**Kick-off: arm exoskeleton, unpowered first build**

The telerobotics laboratory commands a seven-axis robot arm by joystick, which is slow and tiring. It needs an exoskeleton for the right arm: a worn input device that reads the wearer's arm from chest to palm. We will build two a year.

**Fit.** It suits adults of about 1.80 m without being lined up with anyone's joint centres. Upper arms reach 290 mm round, hands 220 mm with the thumb folded in. Upper-arm length must adjust by 25 mm. Worn mass is below 6 kg.

**Movement**
- Arm from hanging to level, straight ahead and across the chest
- Upper-arm rotation 160° in all, forearm 150°
- Elbow from straight to 135°
- Wrist bend 80° each way; deviation 30° toward the thumb, 55° away

**Loads.** At either end of any movement it must take 50 N wherever it holds the upper arm or forearm, and 10 N at the palm. Expect 50,000 full reaches, indoors.

**Interfaces.** The laboratory's converter has 16 analogue inputs and a 5 V reference good for 20 mA, on a 40-way ribbon with 2.54 mm pitch. A later build adds force feedback at shoulder, elbow, forearm rotation and wrist. Its motors stand off the body and pull 1 mm 7 × 19 wire rope in 3 mm sheaths, up to 100 N a rope. This build must have places for the ropes, but carries none.

**Cost.** Parts and bought items below €20,000 a set, with little spent on tooling.

**Resources.** We have a general prototype workshop: sheet metal, printing, lathes, welding, mills, gear cutting, plastics forming, rubber moulding and an electronics bench. Casting, laminating, grinding and coating go to local firms, and the usual catalogue suppliers deliver small lots.

# The design

## An arm whose joints cannot be found

The shoulder's centre moves as the arm lifts, and nobody may be measured for fitting. The frame therefore holds the body only at chest, upper arm, forearm and palm, and leaves enough freedom between these that its own joints need not lie on human ones. The converter's 16 inputs cap the number of joints.

Six freedoms in each of three gaps make 18, two too many. The elbow is nearly a hinge, so a hinge, a slide and a second hinge cover every misalignment in its plane, and a roll follows the forearm. That gives 6 + 4 + 6 = 16. Soft cuffs take up the little that is left sideways.

| Choice | Alternative | Why it loses |
|---|---|---|
| 16 joints, unaligned | 7 joints on the human axes | needs fitting, and binds as the shoulder moves |
| Telescope to the upper arm | Two folding links | 181 mm links reach 362 mm, but at 159 mm their knee stands √(181² − 79.5²) = 163 mm out |
| Closed ring on a bought thin bearing | Open arc on rollers | needs a specially ground track, at two a year |
| Air cushions | Clamped straps | a closed ring must pass the hand, then grip a thinner arm |
| Formed polycarbonate vest | Carbon laminate | lighter, but needs laminating moulds and handwork: the cost aim decides |
| Geared potentiometers | Absolute encoders | dearer, and the converter reads voltages |

## From the chest to a wandering shoulder

An upright hinge (J1) and a lift hinge (J2) stand ahead of the chest. Five nested tubes, 26 to 12 mm across, give the slide J3 its 203 mm.

The push that sizes the base is 50 N square to the telescope at full reach, with J1 on its stop: 50 N × 362 mm = 18.1 N m.

- **J1 stop:** a notch in the turntable meets a solid lug 24.5 mm out, so 740 N acts on 2.5 × 3.5 mm. That is 85 MPa, or 91 MPa under the oblique push below, against a yield of about 275 MPa for 6061-T6.
- **J2 bearings:** two 606 bearings sit 22 mm apart, as far as the cheeks allow. Each takes 18.1 N m / 22 mm = 823 N of its 835 N static rating. An oblique push at the forward stop, with J3 also on its stop, has a 389 mm lever and, with its own radial share of 9 N a bearing, overloads them by 7%.
- **First sliding joint:** its PTFE bush and tail band are 25 mm apart when open, so 50 N × 251 mm / 25 mm puts 500 N on the band and 550 N on the bush. The band then bears 4.4 MPa; a loaded trial must show whether it creeps.

A push across the telescope's line also twists it: 50 N × 143 mm = 7.2 N m. Two opposed bronze keys a stage carry this. At the smallest tube each key presses 670 N on about 3.3 mm², 200 MPa, and only 0.6 mm of wall is left under the keyway. That tube is 42CrMo4; the other sliding ones are 7075-T6.

Two springs in line help to balance the outer tubes and what they carry. Each has a rate of 81,500 × 0.65⁴ / (8 × 7.05³ × 66) = 0.079 N/mm, so they push 14.4 N shut and 6.4 N open. The wearer supplies the difference.

## Round the upper arm

A yoke turns on the telescope's tip (J4) and carries a ring that tilts (J5) and rolls (J6). The three axes meet in the ring's centre. The yoke is phenolic laminate, about half the density of aluminium. Under a push on the ring its bar sees 50 N × 116 mm = 5.8 N m over about 460 mm³ beside the shaft hole, or 13 MPa; a forearm push twists it with J5 on its stop, and bends it harder with the elbow bent and J6 on its stop; both sums are still open.

The roll runs on one 127 × 139.7 × 6.35 mm four-point bearing. Inside it a silicone cushion opens to 102.6 mm when vented, 322 mm round, and swells inward with air. The pump comes off at a self-sealing coupling.

## Elbow and forearm

Two rods slide in tubes to set the upper-arm length by 15 mm each way. Plate hinges on both sides of the elbow (J7) carry a cradle. Behind it the forearm slides 55 mm on an 8 mm ball spline (J8), which also stops it twisting. Fully out, with J9 tilted to its 60° end, 50 N × 176 mm = 8.8 N m meets a static rating of 14 N m. A tilt hinge (J9) then holds the forearm ring.

J10 and J11 share one inner ring with a bearing for each. Its gear is 7 mm wide, so the two pinions run on separate tracks and pass each other.

## A wrist that folds beside the hand

Two swivels (J12, J16) and three parallel hinges (J13 to J15), joined by 72 mm links, lead from ring to palm. The first rod is set 7.5 mm off its hinge so that the second can fold onto it. The palm band is open on the thumb's side and closed by a strap.

## Reading sixteen joints

Pins or the arm itself fill the axes, so the sensors stand alongside. Eleven endless potentiometers are geared between 1:1 and 2:1. The three arm-ring rolls use ten-turn ones: J6 turns its sensor 190° × 144/24 = 3.2 turns. A draw-wire sensor reads J3 and a linear one J8. All are 10 kΩ, so the tracks draw 16 × 0.5 = 8 mA.

## What two sets a year allow

Nearly everything is cut from stock. Forming tools and cushion moulds are the only real tooling.

| Family | Material | Process, and what it asks |
|---|---|---|
| Vest shells | polycarbonate | formed from 4 mm sheet, then routed; generous draft and radii |
| Yoke, elbow bow, cradle | phenolic laminate | milled flat; rounded edges |
| Brackets, cheeks, forks, seats | aluminium 6061-T6 | milled; inner corners fit a cutter |
| Arm rings, pulleys, collars | aluminium 6061-T6 | turned; gear rings hobbed |
| Sliding tubes | 7075-T6, tip 42CrMo4 | turned and slotted; aluminium ones hard anodised |
| Shafts and hinge pins | stainless 420 | turned, hardened, journals ground |
| Joint gears | stainless 303 | turned, hobbed; pressed on, the lift gear screwed |
| Arm-ring pinions | acetal | turned, hobbed; run dry on aluminium |
| Guide keys | phosphor bronze | turned, then milled |
| Cushions | silicone | moulded as thin sleeves, bonded |
| Palm band, board carrier | PETG | printed; no tool |

Bearings, the spline, sensors, adjusters, buckles and couplings are bought.

## Places for ropes, slack for leads

Nine joints are meant to take ropes: J1, J2, J6, J7, J10, J12, J14 and J16 in pairs, and J3 with one against its springs. Pulleys and drums are 20 mm or more across. In the pulleys of J1, J2, J7 and J14 a ball crimped on the middle of the pair's rope lies half sunk in a 3.2 mm pocket; a plain 1.5 mm hole leaves no room for the crimp at J2, J7 and J14. Five adjusters at the chest tension the ropes of J1 to J3.

Each sensor has a three-core lead. The leads join in a loom outside the links, held by eight clips and three ties, with loops at the joints. It plugs into a small board on the vest, which filters each signal and feeds the ribbon.

## Building and servicing

1. Screw the base to the chest shell, then rivet on the straps.
2. Build the turret and fit it in the bracket; build the telescope from its root outward.
3. Trap the upper ring in the yoke, and press the yoke's shaft into the tip block.
4. Add elbow, slide, forearm rings and wrist.
5. Bond in the cushions; clip and plug in the loom.

Sensors unscrew singly, and their wheels are held by set screws. The telescope keys lift out once their wire rings are off.

## Check against the brief

| Target | Verdict |
|---|---|
| Below 6 kg | 5.0 kg estimated; to be weighed |
| No alignment | to be tested on several wearers |
| Arm 290 mm, hand 220 mm round | met: 322 and 246 mm, vented |
| Length adjustment 25 mm | met: 30 mm |
| Level ahead, across the chest | **missed**: ahead, the arm ends about 3° outward by estimate, since J3 shuts no shorter than 159 mm, and strays further on the way up; across the chest is out of reach; J1 and J2 must sit farther from the right shoulder, and a layout must show where, with J3 still reaching the hanging arm |
| Upper-arm rotation 160°, forearm 150° | met: 190° and 175° |
| Elbow 135° | **missed**: the forearm ring meets the yoke at about 120° |
| Wrist bend 80° | met at the swivels: 107° and 119°, with the links opened first |
| Deviation 30° and 55° | 35° met; 45° **missed**, where the forks meet; the hand's fork must move toward the fingers, and the links lengthen to keep the 30° toward the thumb, both to be laid out |
| 50 N and 10 N on stops | **missed**: a sideways forearm push, with the elbow straight and J5 on its stop, can twist the telescope with 50 N × 437 mm = 22 N m, three times what its keys are sized for; J2's bearings, 22 mm apart, are overloaded by about 20% in this twist and by 7% in an oblique push; J4's, 19 mm apart, see 22 N m / 19 mm = 1,160 N each, about twice their static rating; the keys need three times the flank, J2's bearings a wider turntable and J4's a deeper tip block, all to be worked out, with the tube walls, the yoke's bar, J5's stop screws and J3's shut length, for this push with J1 on its stop too; J4's M3 stop heads, 16 mm from its axis, need a sum for a forearm push at J4's ends; the palm's 10 N is not shown yet, and must be followed through the wrist's 2.5 mm stop pins and its swivels' bearings, 9 mm apart |
| 50,000 reaches | to be tested; springs and PTFE decide; the spring wire swings between about 420 and 940 MPa, before its curvature is counted, and needs a fatigue sum first |
| 16 inputs, 20 mA | met: 16 inputs; 8 mA in the tracks, 12 mA allowed for the whole rail; the board's 2 × 20 header, at 2.54 mm, takes the 40-way ribbon |
| Ropes at 100 N | **missed** for J3, whose sheath has no socket yet and whose crimp finds only 2 mm between the tip block's bore and the turning spacer, so that its hold too is to be worked out, and for J12 and J16, whose pulleys cannot hold a rope yet: they turn up to 119°, but the rope leaves their groove at 93° and would then pull its ball out of a pocket, so its hold there is to be worked out; the rest to be tested; J3's socket belongs in the telescope's root plate, the sheath's way past J2 to be laid out, as the 13 mm between J2's pulley and that plate are too short for its bend |
| €20,000 | not costed; formed shells, catalogue bearings and potentiometers serve it, but only a priced parts list can show it |

The elbow shortfall is the price of a closed forearm ring with its sensor outside. The J10 sensor must leave the fold, and ring or yoke move until a layout clears 135° at every forearm roll, which swings J11's sensor in there too; J7's stop must then end the bend before the two meet, so that the wearer cannot force it.

None of these changes is in the model that follows; I hold back its release for all of them, the keys and the bearings of J2 and J4 first.

design.py (build123d, millimetres) builds the pieces and their assembly, and ends with product, the parts list, where each made piece names the folder of its shop programs. Part 1 of 4:

FILE: design.py
"""Human arm exoskeleton: a worn master for the right arm with 16 sensed joints, its tendon drives detached."""

import functools
import math
from contextlib import contextmanager

from build123d import *


# ---- Pose and links
J1, J2, J3, J4, J5, J6 = -2, 18, 300, -37, 6, -29  # shoulder; J3 in mm
J7, J8, J9, J10 = 101, 176, 14, 0  # elbow; J8 in mm
J11, J12, J13, J14, J15, J16 = -10, 5, 49, 103, 23, -15  # wrist
J1_RANGE, J2_RANGE, J4_RANGE, J5_RANGE, J6_RANGE = (-25, 90), (-15.8, 95), (-110, 60), (-35, 43), (-205, -15)
J9_RANGE, J10_RANGE, J11_RANGE = (-20.6, 60), (-85, 90), (-60, 60)
J13_RANGE, J14_RANGE, J15_RANGE = (-28, 95), (10, 164.4), (-75, 110)
# J13 to J15 let the hand deviate about 35 degrees toward the thumb and 45 away from it, where the two forks meet
# With the forearm ring square on its slide it meets the yoke when the elbow is bent about 120 degrees; the hinge goes on only as the ring tilts away
ELBOW_FOLD = {"J5 ring tilt": -7, "J6 upper arm roll": 14, "J8 forearm slide": 40, "J9 forearm tilt": 38, "J10 forearm roll": -57}
WRIST_OPEN, HAND_AWAY = {"J14 wrist deviation": -60}, {"J13 wrist link": -25, "J15 hand link": -90}  # the three parallel hinges move together
HEM = 45  # the vest's hem above the ends of its straps
BASE_AT = (-37, -165, 237)  # where J1 and J2 cross, from the middle of the hem
YOKE_REACH = 143  # telescope to the centre of the upper ring: cuff, adjusting tubes and bow pass the bar at every tilt and roll
UPPER_ARM, ELBOW_OFFSET = 183, 8  # upper ring to the elbow hinge, along and behind the arm
SLIDE_OFFSET = 62  # elbow hinge to the forearm slide
TEE_AT = (-70, -16)  # J9 from the centre of the forearm ring: y, z
WRIST_AT, FORK_RISE, WRIST_LINK = 30, 35, 72  # J12 along the forearm; seat to J13; J13 to J14 to J15

# ---- Fits and standard parts
PRESS, NIP, RUN, BOND = 0.02, 0.01, 0.06, 0.05  # interference of hubs and of bearing seats (N7), running play and glue gap on a diameter
HEAVY_PRESS = 0.05  # where a turned face, not a ground one, is pressed into a reamed hole
# Journals have their bearings' nominal bore; the few microns of k5 that give the press fit are left out
# Set screws, the sensors' bushes and all screws of the moving links go in with medium thread lock
LEAD_IN, SMALL_LEAD_IN, AIR, LAMINATE_EDGE = 0.3, 0.2, 0.5, 2  # chamfers on seats and shaft ends; gap beside a turning face; edge radius of bow and cradle
PITCH = {2: 0.4, 2.5: 0.45, 3: 0.5, 4: 0.7, 6: 0.75}  # ISO 261; M6 is the sensors' fine thread
CLEAR = {2: 2.4, 2.5: 2.9, 3: 3.4, 4: 4.5}  # ISO 273
SINK = 2.24  # ISO 10642 head, in diameters
CAP_HEAD = {2.5: (4.5, 2), 3: (5.5, 2.5), 4: (7, 3)}  # ISO 4762: head, key
SUNK_KEY = {2: 1.3, 2.5: 1.5, 3: 2, 4: 2.5}
BEARINGS = {4: (684, 9, 4), 6: (686, 13, 5), 8: (688, 16, 5)}  # ISO 15, by bore: number, outside, width
LIP = {4: 7.5, 6: 11, 8: 14}  # hole in the shoulder behind an outer ring
CLIPS = {4: (3.2, 7, 0.6), 6: (5, 11, 0.7), 8: (6, 12, 0.7)}  # DIN 6799, by shaft: groove, outside, thickness
SHIM, SHAFT_END = 0.2, 2.2  # shim under a clip; shaft beyond its bearing
SHIM_D = {4: 5.5, 6: 8, 8: 10}  # as wide as an inner ring
SPACER_PLAY, SPACER_COLLAR = 0.1, (1, 5)  # a spacer's bore over its shaft; the collar of one between two inner rings
THIN = 6.35  # section of the inch-series arm bearings
SNAP_T, SNAP_W, SNAP_GROOVE = 1.05, 2.3, (1.1, 0.8)  # retaining rings; groove width, depth
ROPE_HOLE, SHEATH_D, ROPE_GROOVE = 1.5, 3.2, 2  # for 1 mm 7 x 19 rope in its sheath
FERRULE_D, ROPE_WAY, NIPPLE_D = 5, 2.2, 3.2  # at the arm rings: a sheath's ferrule, the rope's way in; there and in small pulleys: the pocket for its crimped ball
TAPPING_PILOT, RIVET_HOLE = 2.3, 4.2
PIN, SMALL_PIN, PIN_SPREAD = 2.5, 1.5, 0.05  # ISO 8752 spring pins, which spread to their H12 holes
PIN_HOLE, SMALL_PIN_HOLE = PIN + PIN_SPREAD, SMALL_PIN + PIN_SPREAD

# ---- Sensors and their gears
POT_D, POT_H, POT_BUSH, POT_SHAFT, POT_REACH = 19, 11, 6, 3.175, 13.5
BASE_POT_H = 17
RING_POT_D, RING_POT_H, RING_POT_REACH = 17, 15, 20.5
MODULE, RING_MODULE, BACKLASH = 0.5, 1, 0.08  # backlash in modules
SMALL, LARGE, SWIVEL_TEETH, LIFT_TEETH, BASE_TEETH = 32, 48, 56, 64, 88
PINION, UPPER_TEETH, FORE_TEETH = 24, 144, 102
FACE, HUB_D, PINION_HUB_D, HUB_L, HUB_BORE = 3, 9, 12, 5, 3.2
NEAR, FAR, BASE_MESH = MODULE * SMALL, MODULE * LARGE, MODULE * (BASE_TEETH + LARGE) / 2  # centre distances
LOOM_D, BRANCH_D, CLIP_W, CLIP_FOOT, CLIP_REACH, CLIP_WALL = 7.5, 4.5, 7, 2, 9, 1  # the loom, its branches and their P-clips
TIE_BAND, TIES = (2.5, 1), {"Telescope": (29.5, 19.8), "Slide": (16, 12), "Cradle": (2 * LAMINATE_EDGE, 12)}  # width, thickness; the diameter tied round, and the loom's distance from the middle
PLATE = 5  # cheeks and plates that carry a sensor

# ---- Vest
TORSO = [(-20, 146, 109), (20, 149, 110), (60, 153, 110.5), (100, 157, 111), (140, 161, 112), (180, 165, 113), (220, 169, 115), (260, 172, 118),
         (298, 174, 121), (334, 174, 120), (368, 174, 113), (400, 174, 100), (428, 173, 85), (452, 170, 67), (471, 162, 49), (485, 148, 33),
         (494, 129, 21), (500, 108, 11)]  # height, half width, depth
TORSO_FULLNESS, SHELL_WALL, SHELL_GAP = 2.6, 3, 16  # each shell ends SHELL_GAP short of the side
CHEST_NECK = [(0, 449), (36, 454), (64, 467), (92, 506)]
BACK_NECK = [(0, 468), (36, 471), (64, 480), (92, 506)]
ARMHOLE = [(164, 506), (146, 468), (135, 408), (139, 350), (147, 303), (162, 264), (186, 238)]
HEM_LINE = [(186, 80), (142, 43), (80, 12), (0, 0)]
PAD_W, PAD_H, PAD_AT, PAD_Y, PAD_DEPTH, PAD_FLARE, PAD_EDGE = 150, 100, 149, 122, 28, 20, 7
BACKING, BACKING_WINDOW = (130, 84, 5), (62, 52, 18)  # window: width, height, x
STRAP_W, STRAP_T, STRAP_RIVETS = 22, 2, 9.5
SHOULDER_STRAP_AT, SHOULDER_LEAN = (78, 400), 24  # its ends: x, z; its lean from upright
WAIST_STRAP_AT, WAIST_LEAN = (8, 37), 78
SHOULDER_STRAP = [(94.6, 0, 0), (79, 32, 60), (47.5, 73.5, 60), (17, 102, 25)]  # corners of its inner face: y, rise, radius
WAIST_STRAP = [(110.3, 0, 0), (108.7, 54, 60), (91.5, 109.5, 40), (59.5, 140.8, 30), (24, 152.3, 30)]
STRAP_HOLE_IN = 9
TAPE_T, SHOULDER_TAPE = 1.3, (15, 27)  # each half of a hook-and-loop fastener; how far it stays from the ends of the hook strap
BUCKLE, BUCKLE_BAR, BUCKLE_LIP = (29, 46, 9), 2, 4  # ladder lock: size, radius of its bars, length of its lips
STRAP_LAP, STRAP_FOLD = 42, 34  # from a bar back to the front strap's stitched end, and to where the back strap's tail turns down
TAIL = (54, 41, 60)  # the loose end of a waist strap: slanting, hanging, bend radius
BOARD, BOARD_HOLES, BOARD_LIFT = (44, 88, 1.6), (36, 80), 14
CARRIER_CLIP = (27, 28, -4)
BOARD_AT, BOARD_BEARING = 124, 21  # height; degrees forward of the right side
HEADER, HEADER_MOUTH, HEADER_X = (9, 70, 15), (6.5, 56, 5), -15  # IEC 60603-13, 40 ways
LOOM_PLUGS, LOOM_PLUG_X = {"wrist": (8, 22), "elbow": (6, 0), "shoulder": (8, -22)}, 16  # JST PH: ways, place

# ---- Base and turret, from where J1 and J2 cross
BRACKET_W, BRACKET_BACK, BRACKET_NOSE, BRACKET_FOOT, BRACKET_FILLET = 30, (37, 43), -14, -125, 5.5
UPPER_LEDGE, LOWER_LEDGE, DECK = (-46, -39), (-96, -89), (-101, -96)
BRACKET_SCREWS = [(x, BRACKET_BACK[0], z) for x in (-9, 9) for z in (-58, -115)]
DECK_Y, DECK_EAR = (-24, 28), 20
DECK_SCREWS = [(x, y, DECK[0]) for x in (-10, 10) for y in (11, 22)]
TENSIONER_W, TENSIONER_Y, TENSIONER_Z, WINDOW_W, WINDOW_Z = 58, (-34, -24), (-125, -91), 46, (-118, -96)
SIDE_BAR_Y, SIDE_BAR_Z, BASE_PULLEY_AT = 18, -111, -118
FRAME_SCREWS = [(x, TENSIONER_Y[0], sum(DECK) / 2) for x in (-26, 26)]
SIDE_BAR_SCREWS = [(-26, TENSIONER_Y[0], BASE_PULLEY_AT + z) for z in (-3.5, 3.5)]
ADJUSTERS = [(x, sum(TENSIONER_Y) / 2, TENSIONER_Z[0]) for x in (-13, 0, 13)]
SIDE_ADJUSTERS = [(-TENSIONER_W / 2, y, BASE_PULLEY_AT) for y in (-10, 10)]
BASE_END_D, BASE_HUB, BASE_PIN_AT = 7, (13, 11), -110  # the J1 shaft's end; its pulley's hub and spigot; their cross pin
BASE_LUG_W, BASE_LUG_Y, NOTCH_R, NOTCH_FILLET = 8, 23.2, 21.6, 1.6  # J1 ends where the round plate's notch meets the bracket's lug
SHEATH_WAY = 6  # the slot in the upper ledge through which the two J2 sheaths swing
FLANGE_D, FLANGE_T, FLANGE_PCD, SPIGOT_L = 26, 4, 19, 3  # J1 and J4 shafts
TABLE_D, TABLE = 52, (-32, -28)
CHEEK_IN, CHEEK_HALF, CHEEK_TOP, CHEEK_EAR = 14.5, 16, 15, (35, -13)
CHEEK_SCREW_X = 9
LIFT_PULLEY_D, LIFT_PULLEY_W, LIFT_PCD = 32, 10, 25
LIFT_BEARING = (606, 17, 6)  # ISO 15: number, outside, width; the pair at J2 also carries the telescope's moment to the J1 stop
LIFT_HUB_D = 19.8  # the inner cheeks' hubs, which hold that pair as far apart as the outer cheeks allow
PULLEY_D, PULLEY_W, PULLEY_PCD = 30, 6, 20  # J1 and J7

# ---- Telescope, along x from J2
INNER_CHEEK_R, ROOT_AT = 17, 29
HEEL = (13, 27)  # behind J2: the flat of the rear inner cheek that lands on the round plate at full lift
END_PLATE_D, ROOT_PLATE_T, ROOT_FLOOR, TIP_PLATE_T = 40, 11, 4, 5
TIP_BLOCK_X, TIP_BLOCK_HALF, TIP_BLOCK_DEPTH, TIP_EAR = (-13, 11), 11, 12, 34
TIP_SOCKET = 4  # the tip tube passes through its plate into the block
ROOT_SCREWS, TIP_SCREWS = (15, 28), (17, 15)
TUBES = [(26, 22.7, 82), (22.5, 19.2, 90), (19, 15.7, 98), (15.5, 12.2, 106), (12, 8, 115)]  # outside, bore, length
TUBE_PLAY = 0.14  # on a diameter, in bush and band as cut; 0.09 is left after hard anodising
TUBE_ENDS = [115, 171, 226, 238, J3 + TIP_BLOCK_X[0] + TIP_SOCKET]
TUBE_STROKES = [(8.5, 57), (8.5, 58), (8.5, 60), (9.5, 63)]  # how far each stands out of the one before, shut and open
STRIP_T, BUSH_L, TAIL_BAND = 0.5, 8, (1.5, 6.5)  # PTFE guide strip: a bush in each mouth and a band on each tail, so that no tube touches the next
COLLAR_L, COLLAR_WALL, GUIDE_SLOT, KEYWAY_DEPTH = 8, 3.5, 2, 1.3
VENT, VENT_W = (13.5, 55.5), 3  # the slot in the root tube: its ends' centres
KEY_HEAD, KEY_NECK, KEY_TONGUE = (6, 2), (5, 1.6), (4.7, 1.35)  # two opposed keys a stage, in greased slots: across, high
KEY_SLIP, KEY_PLAY, HARD_COAT = 0.025, 0.05, 0.025  # play of head and neck, and of the tongue; what the anodising takes of a hole
KEY_WIDTH, KEY_THREAD = GUIDE_SLOT - KEY_PLAY - HARD_COAT, (2, 1.4)  # thread: size, depth
KEY_RING, KEY_RING_GROOVE = 1, 1.1  # the wire ring that lies flush in each collar, over its keys
ROOT_PIN, TIP_PIN = (0, 7.5, 8), (90, TIP_PLATE_T / 2, 12)  # the pins that clock the end plates on their tubes: angle, height, length
SPRING_D, SPRING_WIRE, SPRING_COILS, SPRING_FREE = 7.7, 0.65, 66, 240  # two in line, of EN 10270-1 DH wire: 14.4 N shut, 6.4 N open
SPRING_SLEEVE, SPRING_SEAT_T = (5.8, 5.1, 112), 2  # floats between them, and bridges from the guide tube to the open tip tube
SPRING_FROM = ROOT_AT + ROOT_FLOOR
SPRING_FITTED = (TUBE_ENDS[-1] - SPRING_FROM - SPRING_SEAT_T) / 2
SPRING_GUIDE = (5, 2, 120)  # the tube on which the sleeve slides
WIRE_BOX_X, WIRE_BOX_Y, WIRE_BOX_T, WIRE_DRUM, WIRE_EXIT = (-16, 28), 18, 10, (6, 44), 30
WIRE_HEAD, WIRE_BOX_SCREWS = (6, 50), [(-8, 24), (20, 24)]
TIP_TAB, TIP_FLAT, YOKE_STOP_R = (0, 6), 15.4, 16.2  # J4 ends where two M3 heads on the yoke meet the tip plate's tab

# ---- Yoke and upper rings
YOKE_W, YOKE_BAR, YOKE_ARMS, YOKE_SHORT, YOKE_BEND, YOKE_EDGE = 28, (21, 33), (89, 99), 14, 10, 2
YOKE_PLATE_X = (-38, 36)
YOKE_SCREWS = [(x, y) for x in (-32, -21) for y in (-7, 7)]
COVER_D, COVER_T, COVER_SCREWS = 26, 3, 19
TILT_PAD_R, TILT_PAD_FROM, TILT_PAD_H = 19, 8.5, 7.5  # J5 ends where the lower stub plate meets two pads of its yoke plate
UPPER_BORE, UPPER_RING_D, UPPER_RING, UPPER_SEAT, UPPER_PASSAGE, UPPER_GEAR = 127, 150, (-13, 16.5), -2, 120, (11, 17)
UPPER_SKIRT = -19.2  # the inner ring's end, beyond its snap ring
RING_LIP, RING_STEP = 9, 4  # outer and inner shoulder, over a bearing's bore
SHROUD_T, WINDOW_D = 1.5, 28  # an outer ring's rim covers the gear, but for a window round its own pinion
STOP_GAP, PEG_L = 0.3, 6  # a stop pin's tip from the ring that passes it; the pegs that it meets
UPPER_STOP, FORE_STOP, WRIST_STOP = (230, 1, 8), (180, -13, 6), (180, 33, 8)  # each roll's stop pin: angle, height, length
SADDLE, SADDLE_SCREW = (16, 26, 5), 9
UPPER_SENSOR, UPPER_SENSOR_Z, UPPER_ROPE_Z = 132, -4.5, 6  # an angle round the ring, and two heights
UPPER_CLIP, BOW_CLIP_AT, LINK_CLIP_AT, SLIDE_TIE_AT = (203, 0.5), 325, 28, 72  # where the loom is held: angles and heights
MOUNT_W, MOUNT_T, MOUNT_FOOT, MOUNT_NOSE = 24, 8, 4, 10
UPPER_CUFF_D, UPPER_CUFF, UPPER_BULGE = 108, (-32, 85), (-17, -10, 6, 13)
SKIN, COVER_SKIN, SEAM, HOSE_D, HOSE_BORE = 1, 1.5, 6, 6, 3  # Shore 30 in a cover of Shore 70, so that a cushion at its 4 kPa swells inward
AIR_FILM = 0.2  # between the seams of a vented cushion
CUSHION_BOND = 0.2  # a cover under its ring's bore, for the silicone adhesive on the primed ring
UPPER_HOSE = (121, -23, 58, 27, 5, 9)  # angle round the cuff, height, bend, straight length, stem, bend radius

# ---- Elbow
ELBOW_RING_D, ELBOW_RING_BORE, ELBOW_RING, ELBOW_RING_PCD = 146, 112, (15.5, 22), 126
ELBOW_PILOT = (137, 1.7)  # it stands on the floor of a recess in the inner ring
POST_R, POST_ANGLES = 62.5, (150, 210)
POST_D, POST_NECK_D, POST_TOP, POST_FLOOR, POST_ROD_D, POST_ROD_L = 12, 10, 85, 33, 8, 54
POST_SCREW_HOLE = 3.1
POST_COLLAR, POST_SETTING, POST_FLAT = (16, 10), 15, 3  # collar: outside, length; upper-arm adjustment each way; the flat from the axis
BOW_R, BOW, BOW_ARC = (56, 72), (103, 113), (POST_ANGLES[0], 245)
POST_FLANGE, POST_BOSS, POST_WASHER = (14, 2), 10.5, (12, 4.3, 1)  # a rod's flange under the bow; the bow's boss; ISO 7093 washer
STRUT_X, STRUT_HALF, STRUT_FOOT = (58, 64), 10, 13
STRUT_SCREWS = (-7, 7)
LINK_X, LINK_HALF, LINK_TAIL, LINK_DISC = (73, 79), 13, 34, 21
LINK_SCREWS = (-8, 8)
ELBOW_RANGE = (-5, 160)
ELBOW_STOP_BLOCK = (8, 36, (-33, -25))
ELBOW_STOP_R, ELBOW_LUG = 30, (34, 9)  # the M4 screw whose head ends the elbow's travel; the lug that meets it at full stretch
CRADLE, CRADLE_HALF, CRADLE_DEPTH, CRADLE_BAND, CRADLE_TIP, CRADLE_BOSS = (40, 50), 82, 70, 16, 35, 13
CRADLE_BEND, CRADLE_TIE_AT = 66, -27  # outer radius of its bends; the white tie's angle on the inner side
GUIDE_D, GUIDE_HEAD_D, GUIDE_BORE, GUIDE = 16, 20, 10, (22, 85, 131)  # its head begins well below the floor of the spline nut's seat
GUIDE_TAPER = 4
SPLINE, SPLINE_KEYWAY = (8, 15, 37), (2.5, 8.5, 1.5)  # ball spline: shaft, nut, nut's length; its keyway: width, length, depth
SPLINE_AT = GUIDE[2] - SPLINE[2] / 2
HOLDER_T, HOLDER_WALL, HOLDERS, STAY_AT, LINEAR_AT = 8, 3, (22, 86), 18, 28
GUIDE_PIN_TIP = 5  # from the slide's axis: the pins that set the guide in its cradle and both holders on it
LINEAR_D, LINEAR = 9.5, (10, 130)
SLIDE_ARM, SLIDE_OUT, SLIDE_ROD_FROM, SLIDE_TENON = (146, 152), 40, 48, (6, 18)
TEE_GAP, TEE_R = 14, 6
TEE_WING, TEE_LUG, TEE_LUG_H = 10.5, (7.5, 12), 5  # J9 ends on the ring block, and where the tee's wing meets the side plate's lug
TEE_PIN_AT = SLIDE_ARM[1] + 6  # the cross pin through the tee and the spline's end

# ---- Forearm rings
FORE_BORE, FORE_RING_D, FORE_PASSAGE = 88.9, 108, 84
FORE_RING, FORE_GEAR, WRIST_RING, FORE_SEATS = (-16, 7.5), (4.5, 11.5), (8.5, 38), (1.5, 14.5)  # the gear has a track for each pinion, so that they pass each other
FORE_SENSOR, FORE_SENSOR_Z, WRIST_SENSOR, WRIST_SENSOR_Z, FORE_ROPE_Z = 96, -13, -9, 29, -9
FORE_SCREW_Z, FORE_CLIP_AT = -12.5, 228
TEE_BLOCK_Y, TEE_BLOCK_Z, TEE_PLATE_Y = -60.5, (-27, -9), -54.5
TEE_SCREWS = [(-57.5, -17), (-57.5, -24)]
FORE_CUFF_D, FORE_CUFF = FORE_PASSAGE - CUSHION_BOND, (-33, 48)
FORE_HOSE = (-112, -22, 92, 26, 2.5, 5.5)  # close to the cuff, so that it rolls past the forearm hinge and slide; its sag is left out

# ---- Wrist
SEAT_W, SEAT_Y, SEAT_T, LEDGE_T, LEDGE_H = 26, (-14, 24.5), 6, 4, 19.5
WRIST_PULLEY_D, WRIST_PULLEY_W, WRIST_PCD, ROPE_SPAN = 24, 5, 17, 20
WRIST_HUB = (12, 8)  # the pulley's hub, which pilots the fork and holds the swivel's two bearings apart
FORK_X, FORK_BASE, FORK_GAP, FORK_TOP, FORK_EAR, FORK_SENSOR = (-19.5, 11), (15, 20), 9, 48, (15, -31), 25
LEDGE_CORNER = math.hypot(SEAT_W / 2, SEAT_Y[1])  # J12 and J16 end where the fork's ear meets it, beyond the wrist's 90 degrees and short of the sensor's wheel
BEND_RANGE = [math.copysign(180 - math.degrees(math.asin(SEAT_W / 2 / LEDGE_CORNER) + math.asin(abs(x) / LEDGE_CORNER)), x) for x in (FORK_X[0], FORK_EAR[0])]
EYE_STOP_AT = 6.5  # J13 to J15 end on pins in the rear cheeks, which meet a rod's eye so far from its hinge
FORK_BEVEL = [(FORK_X[1], FORK_TOP), (-6, FORK_TOP), (FORK_X[1], 36)]  # lets the two forks fold together: x, z
FORK_CLIP, APEX_CLIP = (-13, 33), (-12, -7)  # on the rear cheeks: x, z
EYE_R, EYE_T, EYE_L, EYE_FLOOR, EYE_PIN = 5, 8, 16, 6, 12
ROD_Y = FORK_GAP - AIR - EYE_T / 2  # the rods run beside the rear cheeks, clear of the sensors' hubs
HINGE_SPACER = 2 * FORK_GAP - 3 * AIR - EYE_T - FACE
WRIST_ROD_D, WRIST_ROD_BORE = 6, 3
APEX_X, APEX_WEB, APEX_NOSE, APEX_PULLEY = (-26, 7), (-22, -13), 11, (20, HINGE_SPACER)
APEX_SOCKET, APEX_RELIEF = -7.5, (-3, -7.5)  # the first rod passes outside the hinge, and the web is cut back, so that the second folds onto it
ROD_LEAN, ROD_REACH = math.degrees(math.asin(APEX_SOCKET / WRIST_LINK)), math.sqrt(WRIST_LINK ** 2 - APEX_SOCKET ** 2)
APEX_STOP_T, APEX_SCREWS = 4, [(-11.5, 5), (11.5, 5), (0, -17.5)]
GLOVE_LEG, GLOVE_BACK, GLOVE_REACH, GLOVE_SCREWS = 8, (23.5, 27), 44, [(-7, -38), (5, -38)]
BAND_Z, BAND_Y, BAND_WALL, BAND_PAD = (-104, -18), (-19.5, 19.5), 2.5, (-44, -32)  # open on the thumb's side; the pad takes the screws
BAND_SIDE = [(14, -14), (11, -48), (7, -85), (-18, -83), (-34, -90), (-42, -102), (-56, -98), (-52, -82), (-25, -62), (-15, -45), (-12, -14)]  # x, z
BAND_HOLES = [(0, -50), (-9, -40), (-31, -77)]
HAND_BREADTH, HAND_STRAP_W, HAND_STRAP_X = 88, 16, -5  # as strapped; the fastener takes hands of 80 to 96
HAND_TAPE, HAND_STRAP_LAP = (-81, -46), 18  # on the back of the band; bonded inside its palm

X, Y, Z = Vector(1, 0, 0), Vector(0, 1, 0), Vector(0, 0, 1)
UP, DOWN = (Align.CENTER, Align.CENTER, Align.MIN), (Align.CENTER, Align.CENTER, Align.MAX)
CUT = Mode.SUBTRACT


# ---- Features

def both(half):
    return -half, half


def polar(radius, angle, z=0):
    return Vector(radius * math.cos(math.radians(angle)), radius * math.sin(math.radians(angle)), z)


def swung(u, v, angle):
    """A sketch's point, turned about the origin."""
    return tuple(polar(u, angle) + polar(v, angle + 90))[:2]


def bolt_circle(pcd, count, z, start=0):
    return [polar(pcd / 2, start + 360 * k / count, z) for k in range(count)]


def grid(spans, z):
    return [(x, y, z) for x in both(spans[0] / 2) for y in both(spans[1] / 2)]


def shifted(points, by):
    return [Vector(p) + by for p in points]


def frame(origin, x, z):
    return Plane(origin, x_dir=x, z_dir=z).location


def facing(points, out):
    return [Plane(Vector(p), z_dir=out).location for p in points]


def on_ring(diameter, angle, z):
    """A place on a ring's outside: z points outward, x along the arm."""
    return frame(polar(diameter / 2, angle, z), Z, polar(1, angle))


def block(xs, ys, zs, mode=Mode.ADD):
    with Locations((sum(xs) / 2, sum(ys) / 2, sum(zs) / 2)):
        Box(abs(xs[1] - xs[0]), abs(ys[1] - ys[0]), abs(zs[1] - zs[0]), mode=mode)


def panel(us, vs, mode=Mode.ADD):
    with Locations((sum(us) / 2, sum(vs) / 2)):
        Rectangle(abs(us[1] - us[0]), abs(vs[1] - vs[0]), mode=mode)


def spot(u, v, radius, mode=Mode.ADD):
    with Locations((u, v)):
        Circle(radius, mode=mode)


def blend(sketch, radius, *corners):
    """Rounds the sketch's corners that lie nearest to the given points."""
    fillet([sketch.vertices().sort_by_distance((*corner, 0))[0] for corner in corners], radius)


def disc(diameter, z0, z1, mode=Mode.ADD):
    with Locations((0, 0, min(z0, z1))):
        Cylinder(diameter / 2, abs(z1 - z0), align=UP, mode=mode)


def ease(part, *rims):
    """Lead-in chamfers on the circular edges given by diameter and height."""
    circles = part.edges().filter_by(GeomType.CIRCLE)
    chamfer([e for e in circles for d, z in rims if abs(2 * e.radius - d) < 1e-3 and (e.arc_center - Z * z).length < 1e-3], LEAD_IN)


def drill(points, out, diameter, depth, blind=False):
    """Holes in a face that looks toward out; a blind one ends in the drill's point."""
    with Locations(*facing(points, out)):
        Cylinder(diameter / 2, depth, align=DOWN, mode=CUT)
        if blind:
            with Locations((0, 0, -depth)):
                Cone(0, diameter / 2, 0.3 * diameter, align=DOWN, mode=CUT)


def cone_mouth(points, out, bore, mouth):
    with Locations(*facing(points, out)):
        Cone(bore / 2, mouth / 2, (mouth - bore) / 2, align=DOWN, mode=CUT)


def tap(points, out, size, depth, blind=False):
    drill(points, out, size, depth)
    if blind:
        drill(points, out, size - PITCH[size], depth + 2 * PITCH[size], blind=True)


def countersink(points, out, size, depth):
    drill(points, out, CLEAR[size], depth)
    cone_mouth(points, out, CLEAR[size], SINK * size)


def ream(point, out, diameter, depth):
    drill([point], out, diameter, depth)
    cone_mouth([point], out, diameter, diameter + 2 * LEAD_IN)


def bearing_seat(point, out, bore, wall, size=None):
    _, outside, width = size or BEARINGS[bore]
    drill([point], out, LIP[bore], wall)
    ream(point, out, outside - NIP, width)


def sheath_stop(points, out, wall):
    """A socket for a tendon's sheath, and the rope's way on through the wall."""
    drill(points, out, ROPE_HOLE, wall)
    drill(points, out, SHEATH_D, 2, blind=True)


def stop_angles(pin_angle, ends, radius):
    """Where a turning piece carries the two pegs that meet a fixed pin at the ends of its range."""
    touch = 2 * math.degrees(math.asin(PIN_HOLE / 2 / radius))
    return pin_angle - ends[0] + touch, pin_angle - ends[1] - touch


def radial_holes(angles, radius, z, diameter, depth):
    for angle in angles:
        drill([polar(radius, angle, z)], polar(1, angle), diameter, depth)


def groove(root, outside, z0, z1):
    with BuildSketch(Plane.XZ, mode=Mode.PRIVATE) as section:
        panel((root / 2, outside / 2), (z0, z1))
    revolve(section.sketch, Axis.Z, mode=CUT)


def rope_groove(diameter, z, depth=1.2):
    groove(diameter - 2 * depth, diameter + 1, z - ROPE_GROOVE / 2, z + ROPE_GROOVE / 2)


def clip_groove(shaft, z, way=1):
    """The groove for the clip behind a bearing whose face is at z."""
    root, _, thickness = CLIPS[shaft]
    groove(root, shaft + 1, z + way * (SHIM - 0.05), z + way * (SHIM + thickness + 0.05))


def saddle_holes(diameter, angle, z, wall):
    """Two parallel tapped holes for a piece that sits astride a ring."""
    tap([(on_ring(diameter, angle, z) * Pos(0, y)).position for y in both(SADDLE_SCREW)], polar(1, angle), 2.5, wall + 2)


@functools.cache
def teeth(module, count):
    """The outline of a 20 degree involute gear, with a tooth on +x."""
    pitch = module * count / 2
    base = pitch * math.cos(math.radians(20))
    radii = (pitch - 1.25 * module, pitch, pitch + module)

    def involute(radius):
        angle = math.acos(min(base / radius, 1))
        return math.tan(angle) - angle

    halves = [math.degrees(module * (math.pi / 2 - BACKLASH) / (2 * pitch) + involute(pitch) - involute(r)) for r in radii]
    step, edges = 360 / count, []
    for k in range(count):
        rising = [polar(r, k * step - half) for r, half in zip(radii, halves)]
        falling = [polar(r, k * step + half) for r, half in zip(radii, halves)][::-1]
        edges += [Edge.make_three_point_arc(*rising), Edge.make_line(rising[-1], falling[0]),
                  Edge.make_three_point_arc(*falling), Edge.make_line(falling[-1], polar(radii[0], (k + 1) * step - halves[0]))]
    return Face(Wire(edges))


# ---- Vest

@functools.cache
def torso(grow=0):
    """The front half of the vest's outer form, grown or shrunk square to its skin."""
    sections, power = [], 2 / TORSO_FULLNESS
    for k, (z, half, depth) in enumerate(TORSO):
        below, above = TORSO[max(k - 1, 0)], TORSO[min(k + 1, len(TORSO) - 1)]
        half += grow * math.hypot(1, (above[1] - below[1]) / (above[0] - below[0]))
        depth += grow * math.hypot(1, (above[2] - below[2]) / (above[0] - below[0]))
        left = [(half * p.X ** power, -depth * p.Y ** power, z) for p in (polar(1, a) for a in (0, 7, 18, 33, 50, 66, 80))]
        points = [*left, (0, -depth, z), *[(-x, y, z) for x, y, z in reversed(left)]]
        sections.append(Wire([Edge.make_spline(points, parameters=list(range(len(points)))), Edge.make_line(points[-1], points[0])]))
    return Solid.make_loft(sections)


def on_torso(start, way, grow=0):
    """Where a line meets the vest's skin, and the outward normal there."""
    hits = [hit for hit in torso(grow).find_intersection_points(Axis(start, way)) if hit[0].Y < -1]
    return min(hits, key=lambda hit: (hit[0] - Vector(start)).length)


def strap_place(at, lean, side):
    return Pos(side * at[0], 0, at[1]) * Rot(Y=side * lean)


def front_half(path):
    return [(-y, z, radius) for y, z, radius in path]


def lifted(corners, by):
    """The corners (y, z, bend radius) of a path that turns clockwise, moved outward."""
    points = [Vector(y, z) for y, z, _ in corners]
    normals = [Z.cross(b - a).normalized() for a, b in zip(points, points[1:])]
    mitres = [normals[0], *[(a + b) / (1 + a.dot(b)) for a, b in zip(normals, normals[1:])], normals[-1]]
    return [(y + m.X * by, z + m.Y * by, radius + by) for (y, z, radius), m in zip(corners, mitres)]


def shortened(corners, *ends):
    first, last = [Vector(a[:2]) + (Vector(b[:2]) - Vector(a[:2])).normalized() * by for a, b, by in ((*corners[:2], ends[0]), (*corners[:-3:-1], ends[1]))]
    return [(first.X, first.Y, 0), *corners[1:-1], (last.X, last.Y, 0)]


HOOK_CORNERS = front_half(SHOULDER_STRAP)
TAPE_CORNERS = lifted(shortened(HOOK_CORNERS, *SHOULDER_TAPE), STRAP_T)
SHOULDER_CORNERS = HOOK_CORNERS + front_half(lifted(shortened(HOOK_CORNERS, SHOULDER_TAPE[0], 0), STRAP_T + 2 * TAPE_T))[::-1]
WAIST_SLOPE = math.atan2(WAIST_STRAP[-1][1] - WAIST_STRAP[-2][1], WAIST_STRAP[-2][0] - WAIST_STRAP[-1][0])
BAR_AT = WAIST_STRAP[-1][0] + STRAP_T * math.tan(WAIST_SLOPE / 2) - BUCKLE_BAR / math.tan(WAIST_SLOPE / 2)
BAR_WRAP = 179.5 + math.degrees(WAIST_SLOPE)  # a waist strap goes round its bar and comes back onto itself
BAR = Pos(0, -BAR_AT, WAIST_STRAP[-1][1] + STRAP_T + BUCKLE_BAR)
STRAP_RETURN = BAR * Rot(X=BAR_WRAP - 180) * Pos(Z=BUCKLE_BAR)  # the strap comes back along -y, on this plane
WAIST_CORNERS = front_half([*WAIST_STRAP, (BAR_AT, WAIST_STRAP[-1][1], 0)])


def strap_holes(path):
    """The rivet holes of a strap's front half, with the normal at each: two at its end, one in its third flat."""
    corners = [Vector(0, -y, z) for y, z, _ in path]
    first, third = (corners[1] - corners[0]).normalized(), (corners[3] - corners[2]).normalized()
    pair = [(corners[0] + first * STRAP_HOLE_IN + X * x, X.cross(first)) for x in both(STRAP_RIVETS / 2)]
    return [*pair, ((corners[2] + corners[3]) / 2, X.cross(third))]


STRAPS = (SHOULDER_STRAP, SHOULDER_STRAP_AT, SHOULDER_LEAN), (WAIST_STRAP, WAIST_STRAP_AT, WAIST_LEAN)


@functools.cache
def rivet_seats():
    """Each strap rivet's point on the inside of a shell, the outward normal there, and the rivet's grip."""
    seats = []
    for path, at, lean in STRAPS:
        for side in both(1):
            for point, normal in strap_holes(path):
                line = Axis(point, normal).located(strap_place(at, lean, side))
                outside, normal = on_torso(line.position, line.direction)
                seats.append((on_torso(outside, normal, -SHELL_WALL)[0], normal, SHELL_WALL + STRAP_T + round((line.position - outside).dot(normal))))
    return seats


def padded_torso(grow):
    flare = grow * (math.hypot(PAD_DEPTH, PAD_FLARE) - PAD_FLARE) / PAD_DEPTH
    with BuildPart() as form:
        for y, more in ((PAD_Y + grow, flare), (PAD_Y + grow - PAD_DEPTH, flare + PAD_FLARE)):
            with BuildSketch(Plane.XZ.offset(y)), Locations((0, PAD_AT)):
                RectangleRounded(PAD_W + 2 * more, PAD_H + 2 * more, 8 + more)
        loft()
        fillet(form.faces().sort_by(Axis.Y)[0].edges(), PAD_EDGE + grow)
        add(torso(grow))
    return form.part


def shell_outline(neck):
    with BuildSketch() as outline:
        with BuildLine():
            Spline(*neck, tangents=[(1, 0), (1, 2)])
            Line(neck[-1], ARMHOLE[0])
            Spline(*ARMHOLE)
            Line(ARMHOLE[-1], HEM_LINE[0])
            Spline(*HEM_LINE, tangents=[(-1, -1), (-1, 0)])
            mirror(about=Plane.YZ)
        make_face()
    return outline.sketch


def shell(form, neck):
    outside, inside, outline, seats = form(0), form(-SHELL_WALL), shell_outline(neck), rivet_seats()
    with BuildPart() as part:
        add(outside)
        extrude(Plane.XZ.offset(SHELL_GAP) * outline, amount=PAD_Y, dir=-Y, mode=Mode.INTERSECT)
        add(inside, mode=CUT)
        with Locations(*[Plane(point, z_dir=normal).location for point, normal, _ in seats]):
            Cylinder(RIVET_HOLE / 2, 4 * SHELL_WALL, mode=CUT)
    return part.part


def make_chest_shell():
    with BuildPart() as part:
        add(shell(padded_torso, CHEST_NECK))
        drill([(x + BASE_AT[0], -PAD_Y, z + BASE_AT[2]) for x, _, z in BRACKET_SCREWS], -Y, CLEAR[4], SHELL_WALL)
    return part.part


def make_back_shell():
    return shell(torso, BACK_NECK)


def webbing(corners, thickness=STRAP_T):
    """The section of a strap whose inner face runs through the corners (y, z, bend radius), always turning clockwise."""
    outer = lifted(corners, thickness)
    with BuildSketch(Plane.YZ) as section:
        Polygon(*[corner[:2] for corner in corners + outer[::-1]], align=None)
        for y, z, radius in corners[1:-1] + outer[1:-1]:
            blend(section, radius, (y, z))
    return section.sketch


def strap(path, corners):
    with BuildPart() as part:
        extrude(webbing(corners), amount=STRAP_W / 2, both=True)
        with Locations(*[Plane(point, z_dir=normal).location for point, normal in strap_holes(path)]):
            Cylinder(RIVET_HOLE / 2, 3 * STRAP_T, mode=CUT)
    return part.part


def strip(corners, width, thickness):
    with BuildPart() as part:
        extrude(webbing(corners, thickness), amount=width / 2, both=True)
    return part.part


def make_shoulder_strap():
    """Riveted to the chest shell only. Its rear end peels off the hook strap, which opens the neck and sets the vest's height."""
    return strap(SHOULDER_STRAP, SHOULDER_CORNERS)


def make_hook_strap():  # on the back shell
    return strap(SHOULDER_STRAP, HOOK_CORNERS)


def make_shoulder_hook_tape():
    return strip(TAPE_CORNERS, STRAP_W, TAPE_T)


def make_shoulder_loop_tape():
    return strip(lifted(TAPE_CORNERS, TAPE_T), STRAP_W, TAPE_T)


def laced_strap(*end):
    """A waist strap that goes round its bar of the buckle, and back to an end given by its two corners."""
    standing = strap(WAIST_STRAP, WAIST_CORNERS)
    with BuildPart() as part:
        add(standing)
        with BuildSketch(Plane(BAR * Plane.XZ.location)):
            panel(both(STRAP_W / 2), (-BUCKLE_BAR - STRAP_T, -BUCKLE_BAR))
        revolve(axis=Axis(BAR.position, X), revolution_arc=BAR_WRAP)
        with BuildSketch(Plane(STRAP_RETURN)):
            Polygon((STRAP_W / 2, 0), (-STRAP_W / 2, 0), *end, align=None)
        extrude(amount=STRAP_T)
    return part.part


def make_waist_strap():
    """The front strap: its end is stitched down, and holds the buckle."""
    return laced_strap(*[(x, -STRAP_LAP) for x in both(STRAP_W / 2)])


TAIL_END = polar(TAIL[1], WAIST_LEAN - 90) + X * TAIL[0]
TAIL_CORNERS = [(0, 0, 0), (TAIL[0], 0, TAIL[2]), (TAIL_END.X, TAIL_END.Y, 0)]


def make_right_back_strap():
    """One length from the back shell through the ladder lock; its loose end falls over in a slanting fold, and is pulled to tighten the vest."""
    half, radius = STRAP_W / 2, 1.5 * STRAP_T
    shift = math.pi * radius / math.sqrt(2)
    laced = laced_strap(*[(x, -STRAP_FOLD - x) for x in both(half)])
    fold = STRAP_RETURN * frame((0, -STRAP_FOLD, 2 * STRAP_T), -Z, X - Y)
    tail = STRAP_RETURN * Pos(shift + half + STRAP_T, -STRAP_FOLD - shift, 3 * STRAP_T) * Rot(Z=-90)
    with BuildPart() as part:
        add(laced)
        with BuildSketch(Plane(fold * Plane.XZ.location)):
            panel((STRAP_T, 2 * STRAP_T), both(half * math.sqrt(2)))
        sweep(path=fold * Edge.make_helix(2 * math.pi * radius, math.pi * radius, radius, lefthand=True), is_frenet=True)
        with BuildSketch(Plane(tail)):
            Polygon((half, 0), (-half, 0), (-half, -STRAP_W - STRAP_T), (half, -STRAP_T), align=None)
        extrude(amount=STRAP_T)
        extrude(tail * webbing(TAIL_CORNERS), amount=half, both=True)
    return part.part


def make_left_back_strap():
    return mirror(make_right_back_strap(), about=Plane.YZ)


@functools.cache
def board_place():
    point, normal = on_torso(polar(200, 180 + BOARD_BEARING, BOARD_AT), polar(1, BOARD_BEARING))
    return frame(point + normal * BOARD_LIFT, Z.cross(normal), normal)


def make_board_carrier():
    skin = board_place().inverse() * torso()
    with BuildPart() as part:
        with BuildSketch(Plane.XY.offset(-4)):
            RectangleRounded(BOARD[0], BOARD[1], 4)
            panel((0, CARRIER_CLIP[0] + CLIP_REACH), [CARRIER_CLIP[1] + y for y in both(5)])
            RectangleRounded(BOARD[0] - 10, BOARD[1] - 20, 4, mode=CUT)
        extrude(amount=-2 * BOARD_LIFT)
        with Locations(*grid(BOARD_HOLES, 0)):
            Cylinder(3.5, 4, align=DOWN)
        add(skin, mode=CUT)
        drill([*grid(BOARD_HOLES, 0), CARRIER_CLIP], Z, TAPPING_PILOT, 2 * BOARD_LIFT)
    return part.part


def make_sensor_board():
    with BuildPart() as part:
        with BuildSketch():
            Rectangle(BOARD[0], BOARD[1])
        extrude(amount=BOARD[2])
        drill(grid(BOARD_HOLES, BOARD[2]), Z, 3.2, BOARD[2])
    return part.part


def make_backing_plate():
    with BuildPart() as part:
        with BuildSketch():
            RectangleRounded(BACKING[0], BACKING[1], 8)
            with Locations((BACKING_WINDOW[2], 0)):
                RectangleRounded(*BACKING_WINDOW[:2], 8, mode=CUT)
        extrude(amount=BACKING[2])
        tap([(x + BASE_AT[0], z + BASE_AT[2] - PAD_AT, BACKING[2]) for x, _, z in BRACKET_SCREWS], Z, 4, BACKING[2])
    return part.part


# ---- Gears and pulleys

def axis_wheel(count, bore):
    """A gear that is pressed onto a joint's shaft, with a boss that keeps it off its neighbour."""
    with BuildPart() as part:
        extrude(teeth(MODULE, count), amount=FACE)
        disc(bore + 2, FACE, FACE + AIR)
        ream((0, 0, FACE + AIR), Z, bore - PRESS, FACE + AIR)
        ease(part, (bore - PRESS, 0))
    return part.part


def make_small_wheel():
    return axis_wheel(SMALL, 4)


def make_wrist_wheel():
    return axis_wheel(SWIVEL_TEETH, 6)


def make_large_wheel():
    return axis_wheel(LARGE, 8)


def make_base_wheel():
    return axis_wheel(BASE_TEETH, BASE_HUB[1])


LIFT_WHEEL_T = CHEEK_IN - AIR - LIFT_PULLEY_W / 2 - PLATE
LIFT_HUB_TOP = PLATE + LIFT_WHEEL_T


def make_lift_wheel():
    with BuildPart() as part:
        extrude(teeth(MODULE, LIFT_TEETH), amount=LIFT_WHEEL_T)
        ream((0, 0, 0), -Z, LIFT_HUB_D + SPACER_PLAY, LIFT_WHEEL_T)
        countersink(bolt_circle(LIFT_PCD, 2, LIFT_WHEEL_T), Z, 2, LIFT_WHEEL_T)
    return part.part


def sensor_wheel(module, count, hub=HUB_D):
    with BuildPart() as part:
        extrude(teeth(module, count), amount=FACE)
        disc(hub, FACE, FACE + HUB_L)
        ease(part, (hub, FACE + HUB_L))
        disc(HUB_BORE, 0, FACE + HUB_L, CUT)
        tap([(hub / 2, 0, FACE + HUB_L / 2)], X, 2, hub / 2)
    return part.part


def make_small_sensor_wheel():
    return sensor_wheel(MODULE, SMALL)


def make_large_sensor_wheel():
    return sensor_wheel(MODULE, LARGE)


def make_ring_pinion():
    return sensor_wheel(RING_MODULE, PINION, PINION_HUB_D)


def rope_pocket(diameter, width, angle):
    """A ball crimped on the rope's middle lies in it half sunk, in line with the groove."""
    drill([polar(diameter / 2, angle, width / 2)], polar(1, angle), NIPPLE_D, NIPPLE_D / 2, blind=True)


def pulley_blank(diameter, width, bore):
    disc(diameter, 0, width)
    rope_groove(diameter, width / 2)
    ream((0, 0, width), Z, bore, width)


BASE_PULLEY_FOOT = BASE_PULLEY_AT - PULLEY_W / 2


def make_base_pulley():
    """Its hub carries the sensor's wheel, and is pinned against the shoulder of the J1 shaft."""
    top, spigot = DECK[0] - BASE_PULLEY_FOOT, BASE_HUB[1] - PRESS + HEAVY_PRESS
    with BuildPart() as part:
        disc(PULLEY_D, 0, PULLEY_W)
        rope_groove(PULLEY_D, PULLEY_W / 2)
        disc(BASE_HUB[0], 0, top - AIR - FACE)
        disc(spigot, 0, top)
        ease(part, (spigot, top))
        ream((0, 0, top), Z, BASE_END_D, top)
        radial_holes([270], BASE_HUB[0] / 2, BASE_PIN_AT - BASE_PULLEY_FOOT, PIN_HOLE, BASE_HUB[0])
        rope_pocket(PULLEY_D, PULLEY_W, -sum(J1_RANGE) / 2)
    return part.part


def make_lift_pulley():
    with BuildPart() as part:
        pulley_blank(LIFT_PULLEY_D, LIFT_PULLEY_W, LIP[6])
        tap(bolt_circle(LIFT_PCD, 2, LIFT_PULLEY_W, 90), Z, 2.5, LIFT_PULLEY_W)
        tap(bolt_circle(LIFT_PCD, 2, 0), -Z, 2, 4.8, blind=True)
        rope_pocket(LIFT_PULLEY_D, LIFT_PULLEY_W, 45)
    return part.part


def make_elbow_pulley():
    with BuildPart() as part:
        pulley_blank(PULLEY_D, PULLEY_W, LIP[6])
        countersink(bolt_circle(PULLEY_PCD, 2, PULLEY_W), Z, 2.5, PULLEY_W)
        rope_pocket(PULLEY_D, PULLEY_W, sum(ELBOW_RANGE) / 2)
    return part.part


def make_wrist_pulley():
    hub, length = WRIST_HUB[0] - RUN / 2, WRIST_HUB[1]
    with BuildPart() as part:
        disc(WRIST_PULLEY_D, 0, WRIST_PULLEY_W)
        rope_groove(WRIST_PULLEY_D, WRIST_PULLEY_W / 2)
        disc(hub, -length, 0)
        ease(part, (hub, -length))
        bearing_seat((0, 0, WRIST_PULLEY_W), Z, 4, WRIST_PULLEY_W)
        bearing_seat((0, 0, -length), -Z, 4, length)
        countersink(bolt_circle(WRIST_PCD, 2, WRIST_PULLEY_W), Z, 2, WRIST_PULLEY_W)
        drill([(0, WRIST_PULLEY_D / 2 - 1.7, WRIST_PULLEY_W)], Z, ROPE_HOLE, WRIST_PULLEY_W)  # for the rope, whose hold is still to be worked out
    return part.part


def make_apex_pulley():
    with BuildPart() as part:
        pulley_blank(*APEX_PULLEY, 4 - PRESS)
        rope_pocket(*APEX_PULLEY, 180 + sum(J14_RANGE) / 2 - J14)  # away from the sheaths at mid-travel; the pulley is pressed on in the drawn pose
    return part.part


# ---- Shafts and pins

def flanged_shaft(neck, span, tail):
    """Flange below z = 0 with a spigot above it, then a neck, and a journal that spans both bearings."""
    shoulder = -FLANGE_T - neck
    with BuildPart() as part:
        disc(8 - PRESS, 0, SPIGOT_L)
        disc(FLANGE_D, -FLANGE_T, 0)
        disc(SHIM_D[8], shoulder, -FLANGE_T)
        disc(8, shoulder - span - tail, shoulder)
        ease(part, (8 - PRESS, SPIGOT_L), (8, shoulder - span - tail))
        clip_groove(8, shoulder - span, -1)
        tap(bolt_circle(FLANGE_PCD, 4, 0, 45), Z, 3, FLANGE_T)
    return part.part


def make_base_shaft():
    shoulder, end = DECK[0] - TABLE[0], BASE_PULLEY_FOOT - TABLE[0]
    journal = flanged_shaft(TABLE[0] - FLANGE_T - UPPER_LEDGE[1], UPPER_LEDGE[1] - LOWER_LEDGE[0], LOWER_LEDGE[0] - DECK[0])
    with BuildPart() as part:
        add(journal)
        disc(BASE_END_D - RUN / 2, end, shoulder)
        ease(part, (BASE_END_D - RUN / 2, end))
        radial_holes([270], BASE_END_D / 2, BASE_PIN_AT - TABLE[0], PIN_HOLE, BASE_END_D)
    return part.part


def make_yoke_shaft():
    wheel = FACE + AIR
    return flanged_shaft(YOKE_BAR[0] - FLANGE_T - TIP_BLOCK_DEPTH - wheel, 2 * TIP_BLOCK_DEPTH + wheel, SHAFT_END)


def headed_pin(diameter, half_span, head):
    with BuildPart() as part:
        disc(head, -half_span - 1.2, -half_span)
        disc(diameter, -half_span, half_span + SHAFT_END)
        ease(part, (diameter, half_span + SHAFT_END), (head, -half_span - 1.2))
        clip_groove(diameter, half_span)
    return part.part


def make_cross_shaft():
    return headed_pin(6, CHEEK_IN + PLATE, 9)

def hinge_pin(gap):
    """Hub and wheel are pressed against its collar, before the bearings go on from both ends."""
    face, end = gap + PLATE, gap + PLATE + SHAFT_END
    with BuildPart() as part:
        disc(4, *both(end))
        disc(SHIM_D[4], BEARINGS[4][2] - face, AIR - gap)
        ease(part, (4, -end), (4, end))
        for way in both(1):
            clip_groove(4, way * face, way)
    return part.part


def make_tee_shaft():
    return hinge_pin(TEE_GAP)


def make_wrist_pin():
    return hinge_pin(FORK_GAP)


STUB_FLANGE, STUB_FLANGE_T = 2.5, 1.5  # over the stub's body


def stub(journal, *steps):
    """A flanged pin: steps (diameter, top) up to a bearing's shoulder, and the journal in it."""
    disc(steps[0][0] + STUB_FLANGE, 0, STUB_FLANGE_T)
    for diameter, top in steps:
        disc(diameter, 0, top)
    face = steps[-1][1] + BEARINGS[journal][2]
    disc(journal, 0, face + SHAFT_END)
    return face


def stub_hole(point, out, body, wall):
    """The hole for a stub, from the side where its flange lies flush."""
    drill([point], out, body - PRESS, wall)
    drill([Vector(point) + out], out, body + STUB_FLANGE + AIR, STUB_FLANGE_T + 1)
    cone_mouth([Vector(point) - out * STUB_FLANGE_T], out, body - PRESS, body + 2 * LEAD_IN)


def make_ring_stub():
    with BuildPart() as part:
        face = stub(6, (8, YOKE_ARMS[0] - PLATE - UPPER_RING_D / 2))
        ease(part, (6, face + SHAFT_END))
    return part.part


def make_elbow_stub():
    with BuildPart() as part:
        face = stub(6, (8, LINK_X[1] - BEARINGS[6][2] - STRUT_X[0]))
        ease(part, (6, face + SHAFT_END))
        clip_groove(6, face)
    return part.part


SWIVEL = FORK_BASE[0] - WRIST_PULLEY_W, FORK_BASE[0] + WRIST_HUB[1]  # the outer faces of its two bearings, above the seat


def make_wrist_stub():
    with BuildPart() as part:
        stub(4, (6, SEAT_T + AIR + FACE), (SHIM_D[4], SWIVEL[0]))
        disc(4, 0, SWIVEL[1] + SHAFT_END)
        ease(part, (4, SWIVEL[1] + SHAFT_END))
        clip_groove(4, SWIVEL[1])
    return part.part


def sleeve(outside, bore, length):
    with BuildPart() as part:
        disc(outside, 0, length)
        disc(bore, 0, length, CUT)
    return part.part


def make_hinge_spacer():
    return sleeve(6, 4 + SPACER_PLAY, HINGE_SPACER)


def make_cheek_spacer():
    return sleeve(SHIM_D[6], 6 + SPACER_PLAY, AIR - BOND)


def race_spacer(shaft, length, inset=0):
    """Stands between two inner rings, so that the force that presses their shaft in reaches the anvil without passing the balls.
    Until then its collar keeps it near the axis. It is faced to the measured distance of the two outer rings' shoulders."""
    bore, faces = shaft + SPACER_PLAY, [z + inset for z in SPACER_COLLAR]
    with BuildPart() as part:
        disc(SHIM_D[shaft], 0, length)
        disc(LIP[shaft] - AIR, *faces)
        disc(bore, 0, length, CUT)
        ease(part, (bore, 0), (bore, length), *[(LIP[shaft] - AIR, z) for z in faces])
    return part.part


LIFT_SHOULDER = LIFT_HUB_TOP - LIFT_BEARING[2]


def make_cross_shaft_spacer():
    return race_spacer(6, LIFT_PULLEY_W + 2 * LIFT_SHOULDER, LIFT_SHOULDER)


def make_yoke_shaft_spacer():
    return race_spacer(8, 2 * (TIP_BLOCK_DEPTH - BEARINGS[8][2]))


# ---- Base and turret: J1 and J2

def make_base_bracket():
    with BuildPart() as part:
        with BuildSketch(Plane.YZ) as side:
            panel(BRACKET_BACK, (BRACKET_FOOT, UPPER_LEDGE[1]))
            for ledge in (UPPER_LEDGE, LOWER_LEDGE):
                panel((BRACKET_NOSE, BRACKET_BACK[1]), ledge)
            blend(side, BRACKET_FILLET, *[(BRACKET_BACK[0], z) for z in (UPPER_LEDGE[0], *LOWER_LEDGE)])
        extrude(amount=BRACKET_W / 2, both=True)
        bearing_seat((0, 0, UPPER_LEDGE[1]), Z, 8, UPPER_LEDGE[1] - UPPER_LEDGE[0])
        bearing_seat((0, 0, LOWER_LEDGE[0]), -Z, 8, LOWER_LEDGE[1] - LOWER_LEDGE[0])
        tap(shifted(DECK_SCREWS, Z * PLATE), -Z, 3, LOWER_LEDGE[1] - LOWER_LEDGE[0])
        drill(BRACKET_SCREWS, -Y, CLEAR[4], BRACKET_BACK[1] - BRACKET_BACK[0])
        block(both(BASE_LUG_W / 2), (BASE_LUG_Y, BRACKET_BACK[1]), (UPPER_LEDGE[1], TABLE[1] - AIR))
        with BuildSketch(Plane.XY.offset(UPPER_LEDGE[0])):
            panel(both(BRACKET_W), (2 * BRACKET_NOSE, 0))
            Circle(LIFT_PULLEY_D / 2, mode=CUT)
            with BuildLine(mode=Mode.PRIVATE):
                swing = CenterArc((0, 0), LIFT_PULLEY_D / 2, J1_RANGE[0] - 180, 180 + J1_RANGE[1] - J1_RANGE[0])
            SlotArc(swing, SHEATH_WAY)
        extrude(amount=UPPER_LEDGE[1] - UPPER_LEDGE[0], mode=CUT)
    return part.part


def make_base_deck():
    with BuildPart() as part:
        with BuildSketch(Plane.XY.offset(DECK[0])) as top:
            panel(both(TENSIONER_W / 2), DECK_Y)
            panel((-BASE_MESH, 0), both(DECK_EAR / 2))
            spot(-BASE_MESH, 0, DECK_EAR / 2)
            blend(top, 4.5, *[(-TENSIONER_W / 2, y) for y in both(DECK_EAR / 2)])
        extrude(amount=PLATE)
        disc(LIP[8], *DECK, CUT)
        tap([(-BASE_MESH, 0, DECK[1])], Z, POT_BUSH, PLATE)
        countersink(DECK_SCREWS, -Z, 3, PLATE)
        tap([(x, DECK_Y[0], z) for x, _, z in FRAME_SCREWS], -Y, 2.5, 7, blind=True)
    return part.part


def make_tensioner_frame():
    depth = TENSIONER_Y[1] - TENSIONER_Y[0]
    with BuildPart() as part:
        with BuildSketch(Plane.XZ.offset(-TENSIONER_Y[1])):
            panel(both(TENSIONER_W / 2), TENSIONER_Z)
            with Locations((0, sum(WINDOW_Z) / 2)):
                RectangleRounded(WINDOW_W, WINDOW_Z[1] - WINDOW_Z[0], 2.8, mode=CUT)
        extrude(amount=depth)
        drill(FRAME_SCREWS + SIDE_BAR_SCREWS, -Y, CLEAR[2.5], depth)
        tap(ADJUSTERS, -Z, 4, WINDOW_Z[0] - TENSIONER_Z[0])
        sheath_stop([(x, y, TENSIONER_Z[1]) for x, y, _ in ADJUSTERS], Z, TENSIONER_Z[1] - WINDOW_Z[1])
    return part.part


def make_tensioner_bar():
    with BuildPart() as part:
        block((-TENSIONER_W / 2, -WINDOW_W / 2), (TENSIONER_Y[1], SIDE_BAR_Y), (TENSIONER_Z[0], SIDE_BAR_Z))
        tap(SIDE_ADJUSTERS, -X, 4, (TENSIONER_W - WINDOW_W) / 2)
        tap([(x, TENSIONER_Y[1], z) for x, _, z in SIDE_BAR_SCREWS], -Y, 2.5, 7, blind=True)
    return part.part


CHEEK_SCREWS = [(x, y, TABLE[0]) for x in both(CHEEK_SCREW_X) for y in both(CHEEK_IN + PLATE / 2)]


def make_round_plate():
    thickness = TABLE[1] - TABLE[0]
    with BuildPart() as part:
        with BuildSketch(Plane.XY.offset(TABLE[0])) as top:
            back, front = [[swung(x, y, -end) for y in (NOTCH_R - 2, 2 * TABLE_D)] for x, end in zip(both(BASE_LUG_W / 2), J1_RANGE)]
            Circle(TABLE_D / 2)
            Polygon(*front, *reversed(back), align=None, mode=CUT)
            Circle(NOTCH_R)
            blend(top, NOTCH_FILLET, back[0], front[0])
        extrude(amount=thickness)
        ream((0, 0, TABLE[0]), -Z, 8, thickness)
        countersink(bolt_circle(FLANGE_PCD, 4, TABLE[1], 45), Z, 3, thickness)
        drill(CHEEK_SCREWS, -Z, CLEAR[2.5], thickness)
        sheath_stop(bolt_circle(LIFT_PULLEY_D, 2, TABLE[0]), -Z, thickness)
    return part.part


def outer_cheek(with_sensor):
    with BuildPart() as part:
        with BuildSketch() as side:
            panel(both(CHEEK_HALF), (TABLE[1], CHEEK_TOP))
            if with_sensor:
                panel((0, CHEEK_EAR[0]), (CHEEK_EAR[1], CHEEK_TOP))
                blend(side, 5.5, (CHEEK_HALF, CHEEK_EAR[1]))
        extrude(amount=PLATE)
        ream((0, 0, PLATE), Z, 6 - PRESS, PLATE)
        tap([(x, TABLE[1], PLATE / 2) for x in both(CHEEK_SCREW_X)], -Y, 2.5, 7, blind=True)
        if with_sensor:
            tap([(FAR, 0, PLATE)], Z, POT_BUSH, PLATE)
    return part.part


def make_front_cheek():
    return outer_cheek(True)


def make_rear_cheek():
    return outer_cheek(False)
